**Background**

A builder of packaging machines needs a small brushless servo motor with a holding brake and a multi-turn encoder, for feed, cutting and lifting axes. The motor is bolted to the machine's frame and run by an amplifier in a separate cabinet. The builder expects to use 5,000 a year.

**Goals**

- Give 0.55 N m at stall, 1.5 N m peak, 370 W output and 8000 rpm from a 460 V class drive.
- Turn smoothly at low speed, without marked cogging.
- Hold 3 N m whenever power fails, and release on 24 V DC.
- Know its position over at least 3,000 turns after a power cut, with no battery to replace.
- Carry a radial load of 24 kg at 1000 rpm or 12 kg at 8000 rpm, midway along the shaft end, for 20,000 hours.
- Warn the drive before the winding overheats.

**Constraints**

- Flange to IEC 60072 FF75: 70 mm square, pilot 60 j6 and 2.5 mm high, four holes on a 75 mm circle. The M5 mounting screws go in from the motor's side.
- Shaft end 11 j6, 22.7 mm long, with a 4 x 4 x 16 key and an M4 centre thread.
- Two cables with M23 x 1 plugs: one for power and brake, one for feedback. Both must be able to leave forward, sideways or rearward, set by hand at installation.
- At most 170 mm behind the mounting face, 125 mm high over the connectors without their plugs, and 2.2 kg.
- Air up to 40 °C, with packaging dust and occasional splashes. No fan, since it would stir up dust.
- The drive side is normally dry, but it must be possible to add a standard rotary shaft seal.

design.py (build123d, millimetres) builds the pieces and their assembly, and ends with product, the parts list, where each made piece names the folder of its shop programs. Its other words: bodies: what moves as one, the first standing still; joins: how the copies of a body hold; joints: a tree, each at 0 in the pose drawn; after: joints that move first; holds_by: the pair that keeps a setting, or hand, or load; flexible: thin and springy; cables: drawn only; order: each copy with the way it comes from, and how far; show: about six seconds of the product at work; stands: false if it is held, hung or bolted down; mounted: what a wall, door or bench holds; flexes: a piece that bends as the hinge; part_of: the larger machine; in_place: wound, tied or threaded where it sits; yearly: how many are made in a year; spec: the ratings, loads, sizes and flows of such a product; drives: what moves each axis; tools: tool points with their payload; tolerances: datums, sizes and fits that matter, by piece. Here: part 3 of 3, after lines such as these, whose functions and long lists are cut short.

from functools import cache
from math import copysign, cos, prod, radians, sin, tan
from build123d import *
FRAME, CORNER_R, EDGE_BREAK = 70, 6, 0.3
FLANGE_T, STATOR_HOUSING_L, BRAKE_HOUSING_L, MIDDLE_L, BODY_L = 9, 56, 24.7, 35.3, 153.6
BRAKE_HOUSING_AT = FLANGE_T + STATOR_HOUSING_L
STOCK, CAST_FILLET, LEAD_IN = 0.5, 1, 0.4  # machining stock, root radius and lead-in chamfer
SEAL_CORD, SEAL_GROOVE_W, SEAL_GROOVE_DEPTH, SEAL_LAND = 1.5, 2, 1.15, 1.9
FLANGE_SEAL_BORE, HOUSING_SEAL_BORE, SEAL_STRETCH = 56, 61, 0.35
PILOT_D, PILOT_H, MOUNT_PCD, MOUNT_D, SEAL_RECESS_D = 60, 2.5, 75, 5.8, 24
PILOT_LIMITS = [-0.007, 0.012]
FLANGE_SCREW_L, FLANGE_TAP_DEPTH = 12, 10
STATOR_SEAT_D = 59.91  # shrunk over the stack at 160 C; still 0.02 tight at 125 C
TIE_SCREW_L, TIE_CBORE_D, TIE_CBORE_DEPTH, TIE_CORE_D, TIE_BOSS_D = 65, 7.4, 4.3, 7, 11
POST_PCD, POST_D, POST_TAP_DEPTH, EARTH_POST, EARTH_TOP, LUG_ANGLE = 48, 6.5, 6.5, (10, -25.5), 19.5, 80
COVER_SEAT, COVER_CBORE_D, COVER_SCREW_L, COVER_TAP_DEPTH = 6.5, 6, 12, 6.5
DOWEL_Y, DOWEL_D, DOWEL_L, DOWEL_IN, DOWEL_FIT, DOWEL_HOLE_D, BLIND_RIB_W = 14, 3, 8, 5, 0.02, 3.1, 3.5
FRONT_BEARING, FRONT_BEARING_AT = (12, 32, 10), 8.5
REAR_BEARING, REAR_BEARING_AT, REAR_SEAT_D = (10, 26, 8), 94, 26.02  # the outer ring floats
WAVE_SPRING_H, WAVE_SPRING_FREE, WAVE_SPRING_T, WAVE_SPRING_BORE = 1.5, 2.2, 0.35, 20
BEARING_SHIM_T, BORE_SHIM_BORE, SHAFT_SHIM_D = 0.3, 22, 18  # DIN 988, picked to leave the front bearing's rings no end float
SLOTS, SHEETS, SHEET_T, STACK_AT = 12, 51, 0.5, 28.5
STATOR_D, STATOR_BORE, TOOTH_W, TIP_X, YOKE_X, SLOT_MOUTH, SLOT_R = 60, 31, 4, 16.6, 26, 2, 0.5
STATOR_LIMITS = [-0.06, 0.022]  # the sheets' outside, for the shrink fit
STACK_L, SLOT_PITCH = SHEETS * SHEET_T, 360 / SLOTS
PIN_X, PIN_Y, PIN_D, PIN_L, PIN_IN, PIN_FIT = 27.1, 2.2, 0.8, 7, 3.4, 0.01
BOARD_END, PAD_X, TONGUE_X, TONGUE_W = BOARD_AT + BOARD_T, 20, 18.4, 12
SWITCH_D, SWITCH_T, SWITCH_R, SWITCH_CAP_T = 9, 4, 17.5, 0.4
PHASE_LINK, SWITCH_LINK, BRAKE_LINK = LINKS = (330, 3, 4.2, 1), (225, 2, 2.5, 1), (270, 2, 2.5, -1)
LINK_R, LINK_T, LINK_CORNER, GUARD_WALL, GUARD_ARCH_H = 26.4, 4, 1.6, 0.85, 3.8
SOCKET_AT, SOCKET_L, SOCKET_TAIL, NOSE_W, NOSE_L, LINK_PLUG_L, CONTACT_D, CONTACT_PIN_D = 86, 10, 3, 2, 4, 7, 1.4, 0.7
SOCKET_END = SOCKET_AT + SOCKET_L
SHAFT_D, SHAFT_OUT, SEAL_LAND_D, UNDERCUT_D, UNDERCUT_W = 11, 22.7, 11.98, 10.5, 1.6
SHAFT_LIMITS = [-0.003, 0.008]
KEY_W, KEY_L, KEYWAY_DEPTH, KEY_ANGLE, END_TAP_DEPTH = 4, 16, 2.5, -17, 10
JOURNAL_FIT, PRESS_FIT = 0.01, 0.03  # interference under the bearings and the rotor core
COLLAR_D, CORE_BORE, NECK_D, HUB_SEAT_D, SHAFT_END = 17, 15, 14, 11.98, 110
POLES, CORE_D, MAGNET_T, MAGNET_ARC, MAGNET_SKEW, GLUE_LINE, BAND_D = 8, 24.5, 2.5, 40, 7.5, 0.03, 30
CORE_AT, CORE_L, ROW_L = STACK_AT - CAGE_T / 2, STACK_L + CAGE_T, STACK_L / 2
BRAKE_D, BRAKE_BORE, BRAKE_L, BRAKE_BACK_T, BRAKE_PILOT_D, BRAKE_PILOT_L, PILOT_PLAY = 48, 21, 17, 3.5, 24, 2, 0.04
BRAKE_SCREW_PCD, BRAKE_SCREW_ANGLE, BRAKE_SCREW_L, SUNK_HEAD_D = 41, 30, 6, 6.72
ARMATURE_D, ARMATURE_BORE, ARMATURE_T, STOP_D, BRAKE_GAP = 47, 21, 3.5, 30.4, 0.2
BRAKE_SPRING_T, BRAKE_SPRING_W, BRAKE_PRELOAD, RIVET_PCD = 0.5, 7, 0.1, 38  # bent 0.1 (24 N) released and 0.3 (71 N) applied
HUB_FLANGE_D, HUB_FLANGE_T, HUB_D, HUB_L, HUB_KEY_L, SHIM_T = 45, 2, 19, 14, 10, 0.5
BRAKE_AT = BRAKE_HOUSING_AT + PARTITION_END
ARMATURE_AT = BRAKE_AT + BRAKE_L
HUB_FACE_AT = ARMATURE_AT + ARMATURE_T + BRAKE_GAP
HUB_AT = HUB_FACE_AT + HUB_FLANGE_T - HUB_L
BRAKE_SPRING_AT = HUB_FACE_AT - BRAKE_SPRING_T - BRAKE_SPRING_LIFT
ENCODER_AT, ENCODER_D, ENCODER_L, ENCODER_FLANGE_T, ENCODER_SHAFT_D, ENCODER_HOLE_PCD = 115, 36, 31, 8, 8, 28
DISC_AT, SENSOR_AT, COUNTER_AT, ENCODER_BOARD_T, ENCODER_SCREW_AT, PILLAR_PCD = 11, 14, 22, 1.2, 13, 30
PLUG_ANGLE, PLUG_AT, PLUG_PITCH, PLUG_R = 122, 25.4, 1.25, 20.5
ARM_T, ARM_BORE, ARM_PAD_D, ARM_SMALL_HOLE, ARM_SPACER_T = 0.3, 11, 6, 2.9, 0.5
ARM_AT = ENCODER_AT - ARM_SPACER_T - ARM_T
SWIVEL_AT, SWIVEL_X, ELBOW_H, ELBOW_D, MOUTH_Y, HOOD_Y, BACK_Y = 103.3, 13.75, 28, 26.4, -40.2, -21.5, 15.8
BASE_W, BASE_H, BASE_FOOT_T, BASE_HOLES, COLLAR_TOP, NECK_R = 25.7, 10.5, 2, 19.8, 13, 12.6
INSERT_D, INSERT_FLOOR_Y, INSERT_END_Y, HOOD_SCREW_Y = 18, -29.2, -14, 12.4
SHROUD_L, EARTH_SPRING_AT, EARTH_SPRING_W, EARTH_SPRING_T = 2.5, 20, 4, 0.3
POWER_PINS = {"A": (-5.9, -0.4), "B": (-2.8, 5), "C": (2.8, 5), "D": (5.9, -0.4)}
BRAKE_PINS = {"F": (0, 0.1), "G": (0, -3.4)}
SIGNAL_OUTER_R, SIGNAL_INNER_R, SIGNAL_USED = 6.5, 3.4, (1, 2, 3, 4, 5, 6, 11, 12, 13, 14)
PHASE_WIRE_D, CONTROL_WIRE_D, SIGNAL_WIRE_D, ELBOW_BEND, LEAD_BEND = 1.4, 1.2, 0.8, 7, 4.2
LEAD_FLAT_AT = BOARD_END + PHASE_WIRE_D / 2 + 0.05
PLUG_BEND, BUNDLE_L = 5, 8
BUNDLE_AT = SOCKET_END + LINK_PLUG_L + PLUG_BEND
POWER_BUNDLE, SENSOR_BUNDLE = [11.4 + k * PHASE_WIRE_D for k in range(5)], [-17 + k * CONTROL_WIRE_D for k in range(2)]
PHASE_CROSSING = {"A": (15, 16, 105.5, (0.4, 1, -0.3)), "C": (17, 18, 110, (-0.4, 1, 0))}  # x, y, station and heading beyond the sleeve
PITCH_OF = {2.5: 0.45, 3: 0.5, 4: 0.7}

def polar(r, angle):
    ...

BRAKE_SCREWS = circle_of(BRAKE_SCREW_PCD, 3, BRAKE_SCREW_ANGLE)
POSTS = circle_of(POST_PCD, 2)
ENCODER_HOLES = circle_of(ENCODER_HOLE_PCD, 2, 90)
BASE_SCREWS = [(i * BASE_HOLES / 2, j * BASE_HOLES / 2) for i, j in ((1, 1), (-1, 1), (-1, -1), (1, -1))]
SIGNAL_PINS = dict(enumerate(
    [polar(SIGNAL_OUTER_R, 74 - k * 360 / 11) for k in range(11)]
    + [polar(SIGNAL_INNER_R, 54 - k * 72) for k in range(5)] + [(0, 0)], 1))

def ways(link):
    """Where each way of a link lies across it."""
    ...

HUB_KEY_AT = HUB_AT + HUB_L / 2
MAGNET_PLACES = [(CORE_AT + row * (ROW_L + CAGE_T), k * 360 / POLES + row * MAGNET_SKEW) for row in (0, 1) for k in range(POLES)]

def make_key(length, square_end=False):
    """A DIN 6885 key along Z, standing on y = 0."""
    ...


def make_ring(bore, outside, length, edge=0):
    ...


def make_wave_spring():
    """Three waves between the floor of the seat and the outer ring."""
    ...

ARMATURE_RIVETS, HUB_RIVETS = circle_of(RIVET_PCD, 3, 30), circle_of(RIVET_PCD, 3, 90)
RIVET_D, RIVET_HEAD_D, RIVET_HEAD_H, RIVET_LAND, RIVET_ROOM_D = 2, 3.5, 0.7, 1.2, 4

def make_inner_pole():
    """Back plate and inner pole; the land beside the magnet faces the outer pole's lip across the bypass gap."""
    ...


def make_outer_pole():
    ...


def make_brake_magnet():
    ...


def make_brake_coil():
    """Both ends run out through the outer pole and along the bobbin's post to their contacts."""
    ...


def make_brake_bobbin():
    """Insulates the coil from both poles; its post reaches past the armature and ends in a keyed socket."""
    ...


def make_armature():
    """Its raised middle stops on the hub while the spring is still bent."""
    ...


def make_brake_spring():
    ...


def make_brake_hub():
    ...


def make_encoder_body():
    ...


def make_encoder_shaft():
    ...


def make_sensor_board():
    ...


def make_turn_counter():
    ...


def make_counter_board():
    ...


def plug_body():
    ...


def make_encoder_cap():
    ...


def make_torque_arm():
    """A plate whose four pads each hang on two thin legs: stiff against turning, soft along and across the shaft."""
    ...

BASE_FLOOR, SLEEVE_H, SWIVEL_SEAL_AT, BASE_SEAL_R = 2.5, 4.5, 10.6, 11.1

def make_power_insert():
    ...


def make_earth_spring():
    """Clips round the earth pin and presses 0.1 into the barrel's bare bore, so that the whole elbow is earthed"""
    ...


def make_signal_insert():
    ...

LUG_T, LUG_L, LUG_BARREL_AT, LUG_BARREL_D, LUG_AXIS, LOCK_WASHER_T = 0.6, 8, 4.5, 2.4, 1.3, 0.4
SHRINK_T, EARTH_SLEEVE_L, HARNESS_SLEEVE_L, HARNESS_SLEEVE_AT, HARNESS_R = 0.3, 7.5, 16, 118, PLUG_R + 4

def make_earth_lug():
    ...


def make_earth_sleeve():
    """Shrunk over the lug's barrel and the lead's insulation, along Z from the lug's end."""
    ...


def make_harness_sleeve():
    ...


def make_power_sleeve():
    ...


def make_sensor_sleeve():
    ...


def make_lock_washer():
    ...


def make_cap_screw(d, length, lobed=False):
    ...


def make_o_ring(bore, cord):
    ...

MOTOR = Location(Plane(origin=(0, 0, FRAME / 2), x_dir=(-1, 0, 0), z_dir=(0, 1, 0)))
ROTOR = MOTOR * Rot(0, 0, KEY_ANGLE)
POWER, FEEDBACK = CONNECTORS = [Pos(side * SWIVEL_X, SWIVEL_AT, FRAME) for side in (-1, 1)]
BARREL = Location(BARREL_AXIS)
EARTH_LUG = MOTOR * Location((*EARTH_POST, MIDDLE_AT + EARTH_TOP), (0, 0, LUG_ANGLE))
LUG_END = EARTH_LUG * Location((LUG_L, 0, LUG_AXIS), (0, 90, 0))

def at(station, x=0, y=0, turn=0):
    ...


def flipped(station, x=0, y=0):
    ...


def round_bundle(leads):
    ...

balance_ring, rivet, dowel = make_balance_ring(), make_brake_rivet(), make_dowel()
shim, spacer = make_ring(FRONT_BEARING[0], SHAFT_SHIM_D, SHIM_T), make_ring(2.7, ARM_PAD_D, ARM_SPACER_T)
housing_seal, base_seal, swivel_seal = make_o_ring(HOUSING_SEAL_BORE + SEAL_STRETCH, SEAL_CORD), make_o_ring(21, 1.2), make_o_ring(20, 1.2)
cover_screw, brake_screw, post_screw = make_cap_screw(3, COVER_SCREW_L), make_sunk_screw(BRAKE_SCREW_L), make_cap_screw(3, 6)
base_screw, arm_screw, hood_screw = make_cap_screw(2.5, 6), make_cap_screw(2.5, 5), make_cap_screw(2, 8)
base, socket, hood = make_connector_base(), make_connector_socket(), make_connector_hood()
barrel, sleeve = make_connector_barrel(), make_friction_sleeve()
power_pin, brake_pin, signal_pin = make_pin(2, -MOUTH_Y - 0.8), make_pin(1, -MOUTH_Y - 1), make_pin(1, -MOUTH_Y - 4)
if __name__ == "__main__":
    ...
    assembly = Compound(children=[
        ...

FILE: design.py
        MOTOR * at(REAR_BEARING_AT + REAR_BEARING[2]) * make_wave_spring(),  # Wave spring-1

        *[ROTOR * at(z) * shim for z in (HUB_AT - SHIM_T, HUB_AT + HUB_L)],  # Brake shim
        ROTOR * at(HUB_KEY_AT, y=FRONT_BEARING[0] / 2 - KEYWAY_DEPTH) * make_key(HUB_KEY_L),  # Hub key-1
        ROTOR * at(HUB_AT) * make_brake_hub(),  # Brake hub-1
        ROTOR * at(BRAKE_SPRING_AT) * make_brake_spring(),  # Brake spring-1
        ROTOR * at(ARMATURE_AT) * make_armature(),  # Brake armature-1
        *[ROTOR * at(BRAKE_SPRING_AT - RIVET_LAND, x, y) * rivet for x, y in ARMATURE_RIVETS],  # Brake rivet
        *[ROTOR * at(HUB_FACE_AT - BRAKE_SPRING_T, x, y) * rivet for x, y in HUB_RIVETS],  # Brake rivet
        MOTOR * at(BRAKE_AT) * make_inner_pole(),  # Brake inner pole-1
        MOTOR * at(BRAKE_AT) * make_outer_pole(),  # Brake outer pole-1
        MOTOR * at(BRAKE_AT + BRAKE_BACK_T) * make_brake_magnet(),  # Brake magnet-1
        MOTOR * at(BRAKE_AT) * make_brake_bobbin(),  # Brake bobbin-1
        MOTOR * at(BRAKE_AT) * make_brake_coil(),  # Brake coil-1
        *[MOTOR * flipped(BRAKE_HOUSING_AT - STOCK, x, y) * brake_screw for x, y in BRAKE_SCREWS],  # Brake screw

        MOTOR * at(ENCODER_AT) * make_encoder_body(),  # Encoder body-1
        ROTOR * at(ENCODER_AT) * make_encoder_shaft(),  # Encoder shaft-1
        ROTOR * at(ENCODER_AT + DISC_AT) * make_ring(ENCODER_SHAFT_D, 25, 1),  # Code disc-1
        MOTOR * at(ENCODER_AT + SENSOR_AT) * make_sensor_board(),  # Sensor board-1
        MOTOR * at(ENCODER_AT + COUNTER_AT) * make_turn_counter(),  # Turn counter-1
        MOTOR * at(ENCODER_AT + COUNTER_AT) * make_counter_board(),  # Counter board-1
        MOTOR * at(ENCODER_AT) * make_encoder_cap(),  # Encoder cap-1
        MOTOR * at(ENCODER_AT + PLUG_AT, turn=PLUG_ANGLE) * plug_body(),  # Encoder plug-1
        ROTOR * at(ENCODER_AT + ENCODER_SCREW_AT) * make_cap_screw(3, 30),  # Encoder screw-1
        *[MOTOR * at(ARM_AT + ARM_T, x, y) * spacer for x, y in ENCODER_HOLES],  # Arm spacer
        MOTOR * at(ARM_AT) * make_torque_arm(),  # Torque arm-1
        *[MOTOR * flipped(ARM_AT, x, y) * arm_screw for x, y in ENCODER_HOLES],  # Arm screw
        *[MOTOR * at(ARM_AT + ARM_T, x, y) * post_screw for x, y in POSTS],  # Post screw
        EARTH_LUG * make_earth_lug(),  # Earth lug-1
        LUG_END * make_earth_sleeve(),  # Earth sleeve-1
        EARTH_LUG * at(LUG_T) * make_lock_washer(),  # Earth washer-1
        EARTH_LUG * at(LUG_T + LOCK_WASHER_T) * post_screw,  # Earth screw-1
        MOTOR * at(HARNESS_SLEEVE_AT, *polar(HARNESS_R, PLUG_ANGLE), PLUG_ANGLE) * make_harness_sleeve(),  # Harness sleeve-1
        MOTOR * round_bundle(POWER_BUNDLE) * make_power_sleeve(),  # Power sleeve-1
        MOTOR * round_bundle(SENSOR_BUNDLE) * make_sensor_sleeve(),  # Sensor sleeve-1

        *[place * base for place in CONNECTORS],  # Connector base
        *[place * at(0.46) * base_seal for place in CONNECTORS],  # Base seal
        *[place * at(BASE_FLOOR) * sleeve for place in CONNECTORS],  # Friction sleeve
        *[place * at(BASE_FOOT_T, x, y) * base_screw for place in CONNECTORS for x, y in BASE_SCREWS],  # Base screw
        *[place * socket for place in CONNECTORS],  # Connector socket
        *[place * at(SWIVEL_SEAL_AT) * swivel_seal for place in CONNECTORS],  # Swivel seal
        *[place * hood for place in CONNECTORS],  # Connector hood
        *[place * at(ELBOW_H + ELBOW_D / 2 - 3.2, y=HOOD_SCREW_Y) * hood_screw for place in CONNECTORS],  # Hood screw
        *[place * BARREL * barrel for place in CONNECTORS],  # Connector barrel
        POWER * BARREL * make_power_insert(),  # Power insert-1
        POWER * BARREL * at(EARTH_SPRING_AT) * make_earth_spring(),  # Earth spring-1
        *[POWER * BARREL * Pos(x, y) * power_pin for x, y in POWER_PINS.values()],  # Power pin
        *[POWER * BARREL * Pos(x, y) * brake_pin for x, y in BRAKE_PINS.values()],  # Brake pin
        FEEDBACK * BARREL * make_signal_insert(),  # Signal insert-1
        FEEDBACK * BARREL * at(-INSERT_FLOOR_Y - 1) * make_o_ring(17, 2),  # Insert seal-1
        *[FEEDBACK * BARREL * Pos(*SIGNAL_PINS[k]) * signal_pin for k in SIGNAL_USED],  # Signal pin
    ])


# ---------------------------------------------------------------- leads

UP, DOWN, REAR, FRONT = (0, 0, 1), (0, 0, -1), (0, 1, 0), (0, -1, 0)


def in_motor(x, y, station, way=(0, 0, 1)):
    """A point and heading of a lead, from the motor's coordinates."""
    return ["frame", [-x, station, FRAME / 2 + y], [-way[0], way[2], way[1]]]


def up_elbow(side, pin):
    """From the port, up the socket and forward into a contact's wire barrel."""
    body, centre = ("power elbow", "feedback elbow")[side > 0], side * SWIVEL_X
    x, y, z = centre + 0.85 * pin[0], SWIVEL_AT + 0.7 * pin[1], FRAME + ELBOW_H + pin[1]
    return [["frame", [x, y, FRAME - 3], UP], [body, [x, y, z - ELBOW_BEND], UP],
            [body, [centre + pin[0], SWIVEL_AT + INSERT_END_Y + 2, z], FRONT]]


def in_link(link, x, y, station, way=(0, 0, 1)):
    """A point and heading of a lead, from a link's coordinates."""
    return in_motor(*Vector(x, y, station).rotate(Axis.Z, link[0]), tuple(Vector(way).rotate(Axis.Z, link[0])))

def up_guard(link, start, y):
    """Outward through the resin, round a bend and up the lead guard to its contact."""
    u, v = polar(LEAD_BEND, -45)
    return [in_link(link, start, y, LEAD_FLAT_AT, (1, 0, 0)), in_link(link, LINK_R - LEAD_BEND, y, LEAD_FLAT_AT, (1, 0, 0)),
            in_link(link, LINK_R - LEAD_BEND + u, y, LEAD_FLAT_AT + LEAD_BEND + v, (1, 0, 1)),
            in_link(link, LINK_R, y, LEAD_FLAT_AT + LEAD_BEND), in_link(link, LINK_R, y, SOCKET_AT - SOCKET_TAIL)]


def from_link(link, y, x):
    """Out of a plug, and in a slack bow behind the bearing's boss that passes its sleeve at x."""
    start = Vector(LINK_R, y).rotate(Axis.Z, link[0])
    way = (Vector(x, -5) - start).normalized()
    bend = start + way * PLUG_BEND
    return [in_link(link, LINK_R, y, SOCKET_END + LINK_PLUG_L), in_motor(bend.X, bend.Y, BUNDLE_AT, tuple(way)),
            *[in_motor(x, run, BUNDLE_AT, (0, 1, 0)) for run in (0, BUNDLE_L)]]


def past_crossing(pin):
    """The outer phase leads change sides on their way to the elbow, one in front of the middle lead and one behind it."""
    return [in_motor(*PHASE_CROSSING[pin])] if pin in PHASE_CROSSING else []


def from_plug(k):
    """From way k of the encoder's plug, forward along the encoder."""
    across = polar((k - 3.5) * PLUG_PITCH, PLUG_ANGLE + 90)
    near, far = ([a + b for a, b in zip(polar(r, PLUG_ANGLE), across)] for r in (PLUG_R, HARNESS_R))
    return [in_motor(*near, ENCODER_AT + PLUG_AT, (*polar(1, PLUG_ANGLE), 0)), in_motor(*far, ENCODER_AT + PLUG_AT - 4, (0, 0, -1)),
            in_motor(*far, SWIVEL_AT + 11, (0, 0, -1))]


def from_lug():
    """Out of the sleeve, and in a slack bow between the bearing's boss and the torque arm."""
    station = LUG_END.position.Y
    return [*[["frame", list((LUG_END * Pos(0, 0, run)).position), radial(LUG_ANGLE)] for run in (0, 5)],
            in_motor(15.5, -1, station, (0, 1, 0)), in_motor(9.5, 11, station - 0.5, (-0.6, 1, -0.2)), in_motor(7, 21, station - 4.5, (0, 1, -0.4))]


def lead(d, colour, through):
    return {"d": d, "finish": f"{colour} plastic", "through": through}


def copies(name, count, first=1):
    return [f"{name}-{k}" for k in range(first, first + count)]


def put(names, way, travel):
    return {"put": [names] if isinstance(names, str) else names, "from": list(way), "travel": travel}


def radial(angle):
    x, y = polar(1, angle)
    return -x, 0, y


def made(folder, material, finish):
    return {"folder": folder, "material": material, "finish": finish}


def bought(name, material, finish, grams=None, threads=None):
    given = {"bought": name, "material": material, "finish": finish, "grams": grams, "threads": threads}
    return {key: value for key, value in given.items() if value is not None}


def thread(male, d, start, end):
    return {"male": male, "d": d, "pitch": {2: 0.4, **PITCH_OF}[d], "from": list(start), "to": list(end)}


BLACK, KEY_WAY, PHASE_COLOURS = "#403a3e paint", radial(90 + KEY_ANGLE), ("brown", "black", "blue")
FRONT_BALL_BEARING, REAR_BALL_BEARING = (
    f"sealed deep-groove ball bearing {size}-2RS C3, light-contact seals, ester-polyurea grease for 160 C" for size in (6201, 6000))
BRAKE_BODY = "permanent-magnet holding brake 24 V DC 12 W, 4.5 N m, magnet body"
BRAKE_ROTOR = "armature on flat spring and hub, for a 4.5 N m holding brake"
ENCODER = "multi-turn optical sine/cosine encoder, 128 periods, 4096 turns, 9 V 60 mA"
RECEPTACLE = "M23 rotatable right-angle receptacle housing"
FRONT_BEARING_PARTS = ["Front bearing outer-1", "Front bearing inner-1", "Front bearing balls-1", *copies("Front bearing seal", 2)]
REAR_BEARING_PARTS = ["Rear bearing outer-1", "Rear bearing inner-1", "Rear bearing balls-1", *copies("Rear bearing seal", 2)]
THERMAL_SWITCH = "thermal switch 9 x 4, 140 C, normally closed, 24 V 1 A; cap and leads give reinforced insulation for 600 V, tested at 4 kV"
POWER_INSERT = "M23 power insert, 9 positions, 630 V, with earth spring"
BRAKE_BODY_PARTS = ["Brake inner pole-1", "Brake outer pole-1", "Brake magnet-1", "Brake bobbin-1", "Brake coil-1"]
LINK_SOCKETS, LINK_PLUGS = ["Phase socket-1", "Sensor socket-1", "Brake bobbin-1"], ["Phase plug-1", "Sensor plug-1", "Brake plug-1"]
GROMMETS = ["Power grommet-1", *copies("Signal grommet", 2)]
ENCODER_PARTS = ["Encoder body-1", "Encoder shaft-1", "Code disc-1", "Sensor board-1", "Turn counter-1", "Counter board-1", "Encoder cap-1"]


def contacts(name, k):
    """The contacts of the k-th link."""
    return copies(name, LINKS[k][1], 1 + sum(link[1] for link in LINKS[:k]))


def elbow_parts(k):
    return [f"{name}-{k}" for name in ("Connector socket", "Swivel seal", "Connector hood", "Hood screw", "Connector barrel")]


product = {
    "name": "Brushless servo motor with brake and multi-turn encoder, 70 mm frame",
    "yearly": 5000,
    "pieces": {
        "Front flange": made("front_flange", "aluminium A380", "aluminium"),  # its rim is painted black
        "Stator housing": made("stator_housing", "aluminium 6063-T6", BLACK),
        "Brake housing": made("brake_housing", "aluminium A380", BLACK),
        "Middle housing": made("middle_housing", "aluminium A380", BLACK),
        "Rear cover": made("rear_cover", "aluminium A380", BLACK),
        "Cover gasket": made("cover_gasket", "rubber FKM", "black rubber"),
        "Lamination": made("lamination", "electrical steel M400-50A", "steel"),  # a phosphate coat insulates the sheets from each other
        "End insulator": made("end_insulator", "PBT-GF30 V0", "#e6e0d0 plastic"),
        "Connection board": made("connection_board", "FR4", "green"),
        "Shaft": made("shaft", "steel C45", "steel"),
        "Rotor core": made("rotor_core", "free-cutting steel 11SMnPb30", "steel"),
        "Balance ring": made("balance_ring", "aluminium 6061-T6", "aluminium"),
        "Magnet cage": made("magnet_cage", "PBT-GF30", "black plastic"),
        "Lead guard": made("lead_guard", "PBT-GF30 V0", "#e6e0d0 plastic"),
        "Switch lead guard": made("switch_lead_guard", "PBT-GF30 V0", "#e6e0d0 plastic"),
        "Power grommet": made("power_grommet", "silicone", "#b5523c rubber"),
        "Signal grommet": made("signal_grommet", "silicone", "#b5523c rubber"),
        "Torque arm": made("torque_arm", "stainless spring steel 301", "stainless steel"),
        "Coil": bought("enamelled copper winding wire 0.4 mm, class F, 90 turns", "copper", "copper", 8.3),
        "Terminal pin": bought(f"tinned terminal pin {PIN_D} x {PIN_L} with star knurl", "brass", "tin"),
        "Slot liner": bought("aramid slot insulation paper 0.25 mm, class H, creased and cut from the reel", "paper", "#efe6c8 plastic", 0.2),
        "Slot wedge": bought("aramid slot closure 0.25 mm, class H, creased and cut from the reel", "paper", "#efe6c8 plastic", 0.04),
        "Potting": bought("epoxy potting resin, class F", "epoxy", "#b9742c plastic", 40),
        "Thermal switch": bought(THERMAL_SWITCH, "brass", "nickel", 0.8),
        "Switch cap": bought(THERMAL_SWITCH, "PET", "white plastic", 0.1),
        "Phase socket": bought("keyed crimp housing, female, 3 ways, 4.2 pitch, 600 V", "PA6", "white plastic"),
        "Phase plug": bought("keyed crimp housing, male, 3 ways, 4.2 pitch, 600 V", "PA6", "white plastic"),
        "Sensor socket": bought("keyed crimp housing, female, 2 ways, 2.5 pitch, code A", "PA6", "blue plastic"),
        "Sensor plug": bought("keyed crimp housing, male, 2 ways, 2.5 pitch, code A", "PA6", "blue plastic"),
        "Brake plug": bought("keyed crimp housing, male, 2 ways, 2.5 pitch, code B", "PA6", "black plastic"),
        "Socket contact": bought("crimp contact, female 0.7 mm, 5 A", "phosphor bronze", "tin"),
        "Plug contact": bought("crimp contact pin 0.7 mm, 5 A", "brass", "tin"),
        "Magnet": bought("NdFeB arc magnet N38SH, 40 degrees x 12.7 x 2.5", "neodymium", "nickel", 2.2),
        "Rotor band": bought("glass-fibre banding tape with resin", "glass fibre", "#cfc79a plastic", 1.1),
        "Front bearing outer": bought(FRONT_BALL_BEARING, "bearing steel 100Cr6", "steel"),
        "Front bearing inner": bought(FRONT_BALL_BEARING, "bearing steel 100Cr6", "steel"),
        "Front bearing balls": bought(FRONT_BALL_BEARING, "bearing steel 100Cr6", "steel"),
        "Front bearing seal": bought(FRONT_BALL_BEARING, "rubber FKM", "#a8554e rubber"),
        "Rear bearing outer": bought(REAR_BALL_BEARING, "bearing steel 100Cr6", "steel"),
        "Rear bearing inner": bought(REAR_BALL_BEARING, "bearing steel 100Cr6", "steel"),
        "Rear bearing balls": bought(REAR_BALL_BEARING, "bearing steel 100Cr6", "steel"),
        "Rear bearing seal": bought(REAR_BALL_BEARING, "rubber FKM", "#a8554e rubber"),
        "Bore ring": {**bought("circlip DIN 472 32x1.2", "spring steel", "blackened steel"), "flexible": True},
        "Shaft ring": {**bought("circlip DIN 471 12x1", "spring steel", "blackened steel"), "flexible": True},
        "Wave spring": {**bought(f"wave spring washer for a 26 mm bearing, free height {WAVE_SPRING_FREE}, 60 N at {WAVE_SPRING_H}",
                                 "spring steel", "blackened steel"), "flexible": True},
        "Output key": bought("parallel key DIN 6885 AB 4x4x16", "steel C45", "steel"),
        "Hub key": bought("parallel key DIN 6885 A 4x4x10", "steel C45", "steel"),
        "Bore shim": bought(f"shim ring DIN 988 {BORE_SHIM_BORE}x{FRONT_BEARING[1]}x{BEARING_SHIM_T}", "steel", "steel"),
        "Shaft shim": bought(f"shim ring DIN 988 {FRONT_BEARING[0]}x{SHAFT_SHIM_D}x{BEARING_SHIM_T}", "steel", "steel"),
        # Each is a pack of 0.1 to 0.3 rings; moved from one side of the hub to the other they set the air gap
        "Brake shim": bought("shim ring DIN 988 12x18x0.5", "steel", "steel"),
        "Brake inner pole": bought(BRAKE_BODY, "steel", "zinc steel", threads=[
            thread(False, 3, (x, y, 0), (x, y, BRAKE_BACK_T)) for x, y in BRAKE_SCREWS]),
        "Brake outer pole": bought(BRAKE_BODY, "steel", "zinc steel"),
        "Brake magnet": bought(BRAKE_BODY, "neodymium", "dark grey", 9.2),
        "Brake bobbin": bought(BRAKE_BODY, "PA6-GF30", "black plastic"),
        "Brake coil": bought(BRAKE_BODY, "copper", "copper", 28),
        "Brake hub": bought(BRAKE_ROTOR, "steel", "blackened steel"),
        "Brake spring": {**bought(BRAKE_ROTOR, "spring steel", "blackened steel"), "flexible": True},
        "Brake armature": bought(BRAKE_ROTOR, "steel", "steel"),
        "Brake rivet": bought(BRAKE_ROTOR, "steel", "zinc steel"),
        "Encoder body": bought(ENCODER, "aluminium", "aluminium", 22, [thread(False, 2.5, (x, y, 0), (x, y, 6)) for x, y in ENCODER_HOLES]),
        "Encoder shaft": bought(ENCODER, "stainless steel 303", "stainless steel", 9),
        "Code disc": bought(ENCODER, "glass", "clear", 1.1),
        "Sensor board": bought(ENCODER, "FR4", "green", 3.5),
        "Turn counter": bought(ENCODER, "acetal (POM)", "white plastic", 2),
        "Counter board": bought(ENCODER, "FR4", "green", 3),
        "Encoder cap": bought(ENCODER, "aluminium", "#27589c paint", 7),
        "Encoder plug": bought("keyed crimp plug, 8 ways, 1.25 pitch", "PA6", "white plastic", 0.3),
        "Earth lug": bought("ring terminal DIN 46234 3-1", "copper", "tin"),
        "Earth washer": bought("toothed lock washer DIN 6797 A 3.2", "spring steel", "zinc steel"),
        "Earth sleeve": bought("heat-shrink sleeve 3.2, 2:1, 135 C", "polyolefin", "yellow plastic", 0.03),
        "Harness sleeve": bought("heat-shrink sleeve 9.5, 2:1, 135 C", "polyolefin", "black plastic", 0.1),
        "Power sleeve": bought("heat-shrink sleeve 6.4, 2:1, 135 C", "polyolefin", "black plastic", 0.05),
        "Sensor sleeve": bought("heat-shrink sleeve 3.2, 2:1, 135 C", "polyolefin", "black plastic", 0.02),
        "Connector base": bought(RECEPTACLE, "zinc", BLACK),
        "Connector socket": bought(RECEPTACLE, "zinc", BLACK, threads=[thread(False, 2, (0, HOOD_SCREW_Y, 34), (0, HOOD_SCREW_Y, 29))]),
        "Connector hood": bought(RECEPTACLE, "zinc", BLACK),
        "Connector barrel": bought(RECEPTACLE, "zinc", "nickel"),
        "Hood screw": bought(RECEPTACLE, "steel", "blackened steel", threads=[thread(True, 2, (0, 0, 0), (0, 0, -8))]),
        "Friction sleeve": {**bought(RECEPTACLE, "acetal (POM)", "white plastic"), "flexible": True},
        "Swivel seal": bought(RECEPTACLE, "rubber FKM", "green rubber"),
        "Base seal": bought(RECEPTACLE, "rubber FKM", "green rubber"),
        "Power insert": bought(POWER_INSERT, "PBT-GF30 V0", "#6e2a34 plastic"),
        "Earth spring": {**bought(POWER_INSERT, "phosphor bronze", "nickel"), "flexible": True},
        "Signal insert": bought("M23 signal insert, 17 positions, 125 V", "PBT-GF30 V0", "#e6cdb8 plastic"),
        "Insert seal": bought("ORING 17x2", "rubber FKM", "#8f9a68 rubber"),
        "Power pin": bought("crimp contact pin 2 mm, 30 A", "brass", "gold"),
        "Brake pin": bought("crimp contact pin 1 mm long, 7 A", "brass", "gold"),
        "Signal pin": bought("crimp contact pin 1 mm, 7 A", "brass", "gold"),
        "Flange seal": bought(f"ORING {FLANGE_SEAL_BORE}x{SEAL_CORD}", "rubber FKM", "black rubber"),
        "Housing seal": bought(f"ORING {HOUSING_SEAL_BORE}x{SEAL_CORD}", "rubber FKM", "black rubber"),
        "Rating plate": bought("self-adhesive polyester label 44 x 30", "PET", "light grey plastic"),
        "Flange screw": bought(f"hexalobular socket head screw ISO 14579 M4x{FLANGE_SCREW_L}", "steel", "zinc steel",
                               threads=[thread(True, 4, (0, 0, 0), (0, 0, -FLANGE_SCREW_L))]),
        "Dowel": {"bought": f"ISO2338 {DOWEL_D}x{DOWEL_L}"},
        "Stator key": {"bought": f"ISO2338 {DOWEL_D}x{DOWEL_L}"},
        "Tie screw": {"bought": f"ISO4762 M4x{TIE_SCREW_L}"},
        "Cover screw": {"bought": f"ISO4762 M3x{COVER_SCREW_L}", "finish": "blackened steel"},
        "Brake screw": {"bought": f"ISO10642 M3x{BRAKE_SCREW_L}"},
        "Post screw": {"bought": "ISO4762 M3x6"},
        "Earth screw": {"bought": "ISO4762 M3x6"},
        "Encoder screw": {"bought": "ISO4762 M3x30"},  # with a thread-locking patch; the cone carries the torque
        "Arm spacer": {"bought": "ISO7089 M2.5"},
        "Arm screw": {"bought": "ISO4762 M2.5x5"},
        "Base screw": {"bought": "ISO4762 M2.5x6", "finish": "blackened steel"},
    },
    "bodies": {
        "frame": ["Stator housing-1"],
        "rotor": ["Shaft-1", "Output key-1", "Rotor core-1", *copies("Balance ring", 2), *copies("Magnet", 2 * POLES), "Rotor band-1",
                  "Magnet cage-1", "Shaft shim-1",
                  "Front bearing inner-1", "Front bearing balls-1", "Rear bearing inner-1", "Rear bearing balls-1", *copies("Shaft ring", 2),
                  *copies("Brake shim", 2), "Hub key-1", "Brake hub-1", "Brake spring-1", *copies("Brake rivet", 3, 4),
                  "Encoder shaft-1", "Code disc-1", "Encoder screw-1"],
        "armature": ["Brake armature-1", *copies("Brake rivet", 3)],
        "power elbow": [*elbow_parts(1), "Power insert-1", "Earth spring-1", *copies("Power pin", 4), *copies("Brake pin", 2)],
        "feedback elbow": [*elbow_parts(2), "Signal insert-1", "Insert seal-1", *copies("Signal pin", len(SIGNAL_USED))],
    },
    # Flange, tie, brake, post, arm, base and cover screws go in with medium thread-locker.
    "joins": [
        *[[f"Lamination-{k}", f"Lamination-{k + 1}", "glue"] for k in range(1, SHEETS)],
        *[[sheet, "Stator housing-1", "press"] for sheet in copies("Lamination", SHEETS)],
        ["Stator key-1", f"Lamination-{SHEETS}", "glue"],
        *[[pin, "End insulator-2", "press"] for pin in copies("Terminal pin", 2 * SLOTS)],
        *[[pin, f"Coil-{k // 2 + 1}", "solder"] for k, pin in enumerate(copies("Terminal pin", 2 * SLOTS))],
        *[[pin, "Connection board-1", "solder"] for pin in copies("Terminal pin", 2 * SLOTS)],
        *[[name, "Potting-1", "glue"] for name in (
            *copies("Coil", SLOTS), *copies("Slot liner", SLOTS), *copies("Slot wedge", SLOTS), *copies("End insulator", 2),
            *copies("Terminal pin", 2 * SLOTS), "Connection board-1", "Switch cap-1", "Lead guard-1", "Switch lead guard-1", "Stator housing-1")],
        ["Phase socket-1", "Lead guard-1", "glue"],
        ["Sensor socket-1", "Switch lead guard-1", "glue"],
        *[[name, "Shaft-1", "press"] for name in ("Rotor core-1", *copies("Balance ring", 2), "Front bearing inner-1",
                                                  "Rear bearing inner-1", "Output key-1", "Hub key-1")],
        *[[name, "Rotor core-1", "glue"] for name in (*copies("Magnet", 2 * POLES), "Magnet cage-1")],
        *[["Rotor band-1", magnet, "glue"] for magnet in copies("Magnet", 2 * POLES)],
        *[[ring, "Rotor core-1", "glue"] for ring in copies("Balance ring", 2)],  # aluminium loses most of its press fit at 125 C
        *[[ring, "Shaft-1", "clamp"] for ring in copies("Shaft ring", 2)],
        *[[name, socket, "press"] for name, socket in zip(GROMMETS, LINK_SOCKETS)],
        ["Cover gasket-1", "Rear cover-1", "glue"],  # self-adhesive on that side
        ["Rating plate-1", "Rear cover-1", "glue"],
        *[[dowel, "Middle housing-1", "press"] for dowel in copies("Dowel", 2)],
        ["Earth sleeve-1", "Earth lug-1", "press"],  # shrunk on
        *[[plug, socket, "press"] for plug, socket in zip(LINK_PLUGS, LINK_SOCKETS)],
        *[[contact, socket, "press"] for k, socket in enumerate(LINK_SOCKETS) for contact in contacts("Socket contact", k)],
        *[[contact, plug, "press"] for k, plug in enumerate(LINK_PLUGS) for contact in contacts("Plug contact", k)],
        ["Encoder plug-1", "Counter board-1", "press"],
        ["Power insert-1", "Connector barrel-1", "press"],
        ["Signal insert-1", "Connector barrel-2", "press"],
        *[[pin, "Power insert-1", "press"] for pin in (*copies("Power pin", 4), *copies("Brake pin", 2))],
        *[[pin, "Signal insert-1", "press"] for pin in copies("Signal pin", len(SIGNAL_USED))],
    ],
    "joints": [
        {"name": "shaft", "type": "hinge", "on": "frame", "moves": "rotor", "at": [0, 0, FRAME / 2], "axis": FRONT, "after": {"brake": BRAKE_GAP}},
        # The magnet holds the armature on; when the coil cancels its field the flat spring draws it off
        {"name": "brake", "type": "slide", "on": "rotor", "moves": "armature", "at": [0, ARMATURE_AT, FRAME / 2], "axis": REAR,
         "range": [0, BRAKE_GAP], "flexes": "Brake spring-1", "holds_by": "load"},
        # Each elbow turns through its range while the other points forward or rearward; their backs meet if both point sideways.
        {"name": "power swivel", "type": "hinge", "on": "frame", "moves": "power elbow", "at": [-SWIVEL_X, SWIVEL_AT, FRAME], "axis": DOWN,
         "range": [0, 180], "holds_by": ["Friction sleeve-1", "Connector socket-1"]},
        {"name": "feedback swivel", "type": "hinge", "on": "frame", "moves": "feedback elbow", "at": [SWIVEL_X, SWIVEL_AT, FRAME], "axis": UP,
         "range": [0, 180], "holds_by": ["Friction sleeve-2", "Connector socket-2"]},
    ],
    "drives": [{"joint": "shaft", "by": ["Coil-1", "Magnet-1"], "rated": 0.55, "peak": 1.5, "speed": 8000 * 6, "brake": True}],
    "tools": [{"on": "Shaft-1", "at": [0, -SHAFT_OUT / 2, FRAME / 2], "payload_kg": 24}],
    # Supplies come from the amplifier in its cabinet, whose stop circuit takes away the phases and the brake's 24 V.
    # The amplifier's fuses and current limit protect leads and winding; it trips when the thermal switch opens.
    # Phases U, V, W: 460 V class, 1.2 A at stall, 3.5 A peak; power pins A, B, C, 0.5 mm2 by the phase plug to the connection board.
    # The sequence U, V, W turns the shaft clockwise, seen from its end.
    # Earth: power pin D, bonded to its elbow, 0.5 mm2 to its own screw in the middle housing; the post and all joint faces are bare.
    # The cable plug's earth socket stands ahead of its other contacts, so earth makes first and breaks last.
    # Brake: 24 V DC, 0.5 A; power pins F (+) and G (-), 0.25 mm2 to the brake plug.
    # Encoder: 9 V, 60 mA on feedback pins 11 and 12; sine, cosine and data pairs on pins 1 to 6; 0.14 mm2 to its plug.
    # Thermal switch: feedback pins 13 and 14, 0.25 mm2 by the sensor plug, to the amplifier's 24 V input; no joint lies near the winding.
    "cables": [
        *[lead(PHASE_WIRE_D, colour, up_guard(PHASE_LINK, PAD_X, y)) for y, colour in zip(ways(PHASE_LINK), PHASE_COLOURS)],
        *[lead(PHASE_WIRE_D, colour, from_link(PHASE_LINK, y, x) + past_crossing(pin) + up_elbow(-1, POWER_PINS[pin]))
          for y, x, pin, colour in zip(ways(PHASE_LINK), POWER_BUNDLE[2:], "ABC", PHASE_COLOURS)],
        lead(PHASE_WIRE_D, "green", from_lug() + up_elbow(-1, POWER_PINS["D"])),
        *[lead(CONTROL_WIRE_D, colour, from_link(BRAKE_LINK, y, x) + up_elbow(-1, BRAKE_PINS[pin]))
          for y, x, pin, colour in zip(ways(BRAKE_LINK), POWER_BUNDLE, "FG", ("red", "black"))],
        *[lead(CONTROL_WIRE_D, "white", up_guard(SWITCH_LINK, SWITCH_R + SWITCH_D / 2 - SWITCH_CAP_T - 0.2, y)) for y in ways(SWITCH_LINK)],
        *[lead(CONTROL_WIRE_D, "white", from_link(SWITCH_LINK, y, x) + up_elbow(1, SIGNAL_PINS[pin]))
          for y, x, pin in zip(ways(SWITCH_LINK), SENSOR_BUNDLE, (13, 14))],
        *[lead(SIGNAL_WIRE_D, colour, from_plug(k) + up_elbow(1, SIGNAL_PINS[pin])) for k, (pin, colour) in enumerate(
            ((11, "red"), (12, "blue"), (1, "white"), (2, "brown"), (3, "pink"), (4, "black"), (5, "grey"), (6, "green")))],
    ],
    "order": [
        {"group": "stator", "steps": [
            {"put": ["Lamination-1"]},
            *[put(sheet, REAR, 5) for sheet in copies("Lamination", SHEETS - 1, 2)],
            put("Stator key-1", REAR, 10),
            put("End insulator-1", FRONT, 10),
            put("End insulator-2", REAR, 10),
            put(copies("Terminal pin", 2 * SLOTS), REAR, 10),
            put(copies("Slot liner", SLOTS), REAR, 40),
            {"put": copies("Coil", SLOTS), "in_place": "wound"},
            put(copies("Slot wedge", SLOTS), REAR, 40),
            put("Connection board-1", REAR, 10)]},
        {"put": ["Stator housing-1"]},
        put("@stator", REAR, 50),  # into the hot housing, down to its shoulder
        # The switch goes in once the housing has cooled and stands in the potting mould, which holds it until the resin has set.
        put(["Thermal switch-1", "Switch cap-1"], REAR, 15),
        # Each guard is slipped over its leads, whose contacts then latch into the socket; the potting mould holds it upright.
        *[step for k, guard in enumerate(("Lead guard-1", "Switch lead guard-1")) for step in (
            put(guard, REAR, 30),
            {"group": f"socket {k + 1}", "steps": [{"put": [LINK_SOCKETS[k]]}, put(contacts("Socket contact", k), FRONT, 12)]},
            put(f"@socket {k + 1}", REAR, 15))],
        {"put": ["Potting-1"], "in_place": "poured"},  # under vacuum
        {"group": "flange", "steps": [
            {"put": ["Front flange-1"]},
            put(FRONT_BEARING_PARTS, REAR, 20),
            put("Bore shim-1", REAR, 10),
            put("Bore ring-1", REAR, 10),
            put("Flange seal-1", REAR, 15)]},
        {"group": "rotor", "steps": [
            {"put": ["Shaft-1"]},
            put("Balance ring-1", REAR, 90),
            put("Rotor core-1", REAR, 90),
            put("Magnet cage-1", REAR, 85),
            put("Balance ring-2", REAR, 60),
            # The magnets are glued in unmagnetised; the rotor is magnetised once it is banded and balanced.
            *[put(f"Magnet-{k}", radial(KEY_ANGLE + angle + MAGNET_ARC / 2), 10) for k, (_, angle) in enumerate(MAGNET_PLACES, 1)],
            {"put": ["Rotor band-1"], "in_place": "wound"},
            put("@flange", FRONT, 50),
            put("Shaft shim-1", FRONT, 35),
            put("Shaft ring-1", FRONT, 35)]},
        put("@rotor", FRONT, 110),  # on a fixture that holds both shaft ends against the magnets' pull
        put(copies("Flange screw", 4), FRONT, 25),
        {"group": "brake housing", "steps": [
            {"put": BRAKE_BODY_PARTS},
            put(contacts("Socket contact", 2), REAR, 15),
            put("Brake housing-1", FRONT, 35),
            put(copies("Brake screw", 3), FRONT, 15),
            put("Housing seal-1", FRONT, 8)]},
        put("@brake housing", REAR, 55),
        # With the brake housing held down, the depth from pole face to shaft shoulder picks the first shim;
        # a dial gauge on the armature then checks the gap as the coil is switched, before anything closes over it.
        put("Brake shim-1", REAR, 40),
        {"put": ["Hub key-1"], "path": [[(KEYWAY_DEPTH + 0.1) * way for way in KEY_WAY], [0, 35, 0]]},
        put(["Brake hub-1", "Brake spring-1", "Brake armature-1", *copies("Brake rivet", 6)], REAR, 40),
        put("Brake shim-2", REAR, 25),
        put("Shaft ring-2", REAR, 25),
        put(REAR_BEARING_PARTS, REAR, 20),
        {"group": "middle", "steps": [{"put": ["Middle housing-1"]}, put("Wave spring-1", FRONT, 25), put("Housing seal-2", FRONT, 10)]},
        put("@middle", REAR, 35),  # it slides over the bearing and the three rigid sockets; no lead is loose
        put(copies("Tie screw", 4), REAR, 80),
        put(GROMMETS, REAR, 35),
        {"group": "power insert", "steps": [
            {"put": ["Power insert-1", "Earth spring-1"]}, put([*copies("Power pin", 4), *copies("Brake pin", 2)], REAR, 30)]},
        {"group": "signal insert", "steps": [
            {"put": ["Signal insert-1"]}, put(copies("Signal pin", len(SIGNAL_USED)), REAR, 30), put("Insert seal-1", FRONT, 12)]},
        # Each receptacle is wired on the bench: its crimped leads go in at the mouth ahead of the insert, and out through the base,
        # where they get their sleeves, plugs and lug. These pass the port.
        *[step for k, insert in ((1, "@power insert"), (2, "@signal insert")) for step in (
            {"group": f"receptacle {k}", "steps": [
                {"put": [f"Connector base-{k}", f"Base seal-{k}", f"Friction sleeve-{k}", *elbow_parts(k)]}, put(insert, FRONT, 35)]},
            put(f"@receptacle {k}", UP, 45),
            *[{"put": [f"Base screw-{4 * k - 3 + n}"], "path": [[0, 0, 7], [0, y, 0]]} for n, (x, y) in enumerate(BASE_SCREWS)])],
        *[step for k, plug in enumerate(LINK_PLUGS) for step in (
            {"group": f"plug {k + 1}", "steps": [{"put": [plug]}, put(contacts("Plug contact", k), REAR, 20)]},
            put(f"@plug {k + 1}", REAR, 40))],
        put(["Power sleeve-1", "Sensor sleeve-1"], REAR, 30),
        {"group": "earth lug", "steps": [{"put": ["Earth lug-1"]}, put("Earth sleeve-1", radial(LUG_ANGLE), 8)]},
        put("@earth lug", REAR, 30),
        put("Earth washer-1", REAR, 30),
        put("Earth screw-1", REAR, 35),
        {"group": "encoder", "steps": [
            {"put": ENCODER_PARTS}, put(copies("Arm spacer", 2), FRONT, 15), put("Torque arm-1", FRONT, 15), put(copies("Arm screw", 2), FRONT, 15)]},
        put("@encoder", REAR, 35),
        put("Encoder screw-1", REAR, 55),
        put(copies("Post screw", 2), REAR, 45),
        put("Harness sleeve-1", REAR, 35),
        put("Encoder plug-1", radial(PLUG_ANGLE), 10),
        put(copies("Dowel", 2), REAR, 10),
        {"group": "cover", "steps": [{"put": ["Rear cover-1"]}, put("Cover gasket-1", FRONT, 5)]},
        put("@cover", REAR, 30),
        put(copies("Cover screw", 4), REAR, 40),
        put("Rating plate-1", REAR, 5),
        put("Output key-1", KEY_WAY, 8),
    ],
    "show": [
        {"move": {"power swivel": 180}, "seconds": 0.8},
        {"move": {"feedback swivel": 180}, "seconds": 0.8},
        {"move": {"brake": BRAKE_GAP}, "seconds": 0.2},
        {"move": {"shaft": 90}, "seconds": 0.4},
        {"move": {"shaft": 180}, "seconds": 0.4},
        {"move": {"shaft": 1080}, "seconds": 1.5},
        {"move": {"shaft": 720}, "seconds": 0.8},
        {"move": {"brake": 0}, "seconds": 0.2},
        {"move": {"feedback swivel": 0}, "seconds": 0.7},
        {"move": {"power swivel": 0}, "seconds": 0.7},
    ],
    # Pilot and shaft end are j6. The rotor core's press fit alone carries the torque, and the stack's shrink fit centres it.
    "tolerances": {
        "Front flange": {"features": [{"at": [PILOT_D / 2, 0, -PILOT_H / 2], "size": PILOT_LIMITS}]},
        "Shaft": {"features": [{"at": [SHAFT_D / 2, 0, -SHAFT_OUT / 2], "size": SHAFT_LIMITS},
                               {"at": [(CORE_BORE + PRESS_FIT) / 2, 0, CORE_AT + CORE_L / 2], "size": "h5"}]},
        "Rotor core": {"features": [{"at": [CORE_BORE / 2, 0, CORE_L / 2], "size": "H6"}]},
        "Lamination": {"features": [{"at": [0, STATOR_D / 2, SHEET_T / 2], "size": STATOR_LIMITS}]},
        "Stator housing": {"features": [{"at": [0, STATOR_SEAT_D / 2, STACK_AT + STACK_L / 2 - FLANGE_T], "size": "H6"}]},
    },
    "stands": False,
    "mounted": ["Front flange-1"],
    "part_of": "packaging machine",
    "spec": {
        "size": [FRAME, BODY_L + SHAFT_OUT, FRAME + ELBOW_H + ELBOW_D / 2],
        "grams": 1900,
        "volts": 460,
        "watts": 370,
        "mates": [["Front flange-1", f"PCD {MOUNT_PCD}"], ["Shaft-1", "M4"]],
        "loads": [{"on": "Shaft-1", "newtons": 235, "way": DOWN, "at": [0, -SHAFT_OUT / 2, FRAME / 2]}, {"joint": "shaft", "newton_metres": 1.5}],
    },
}
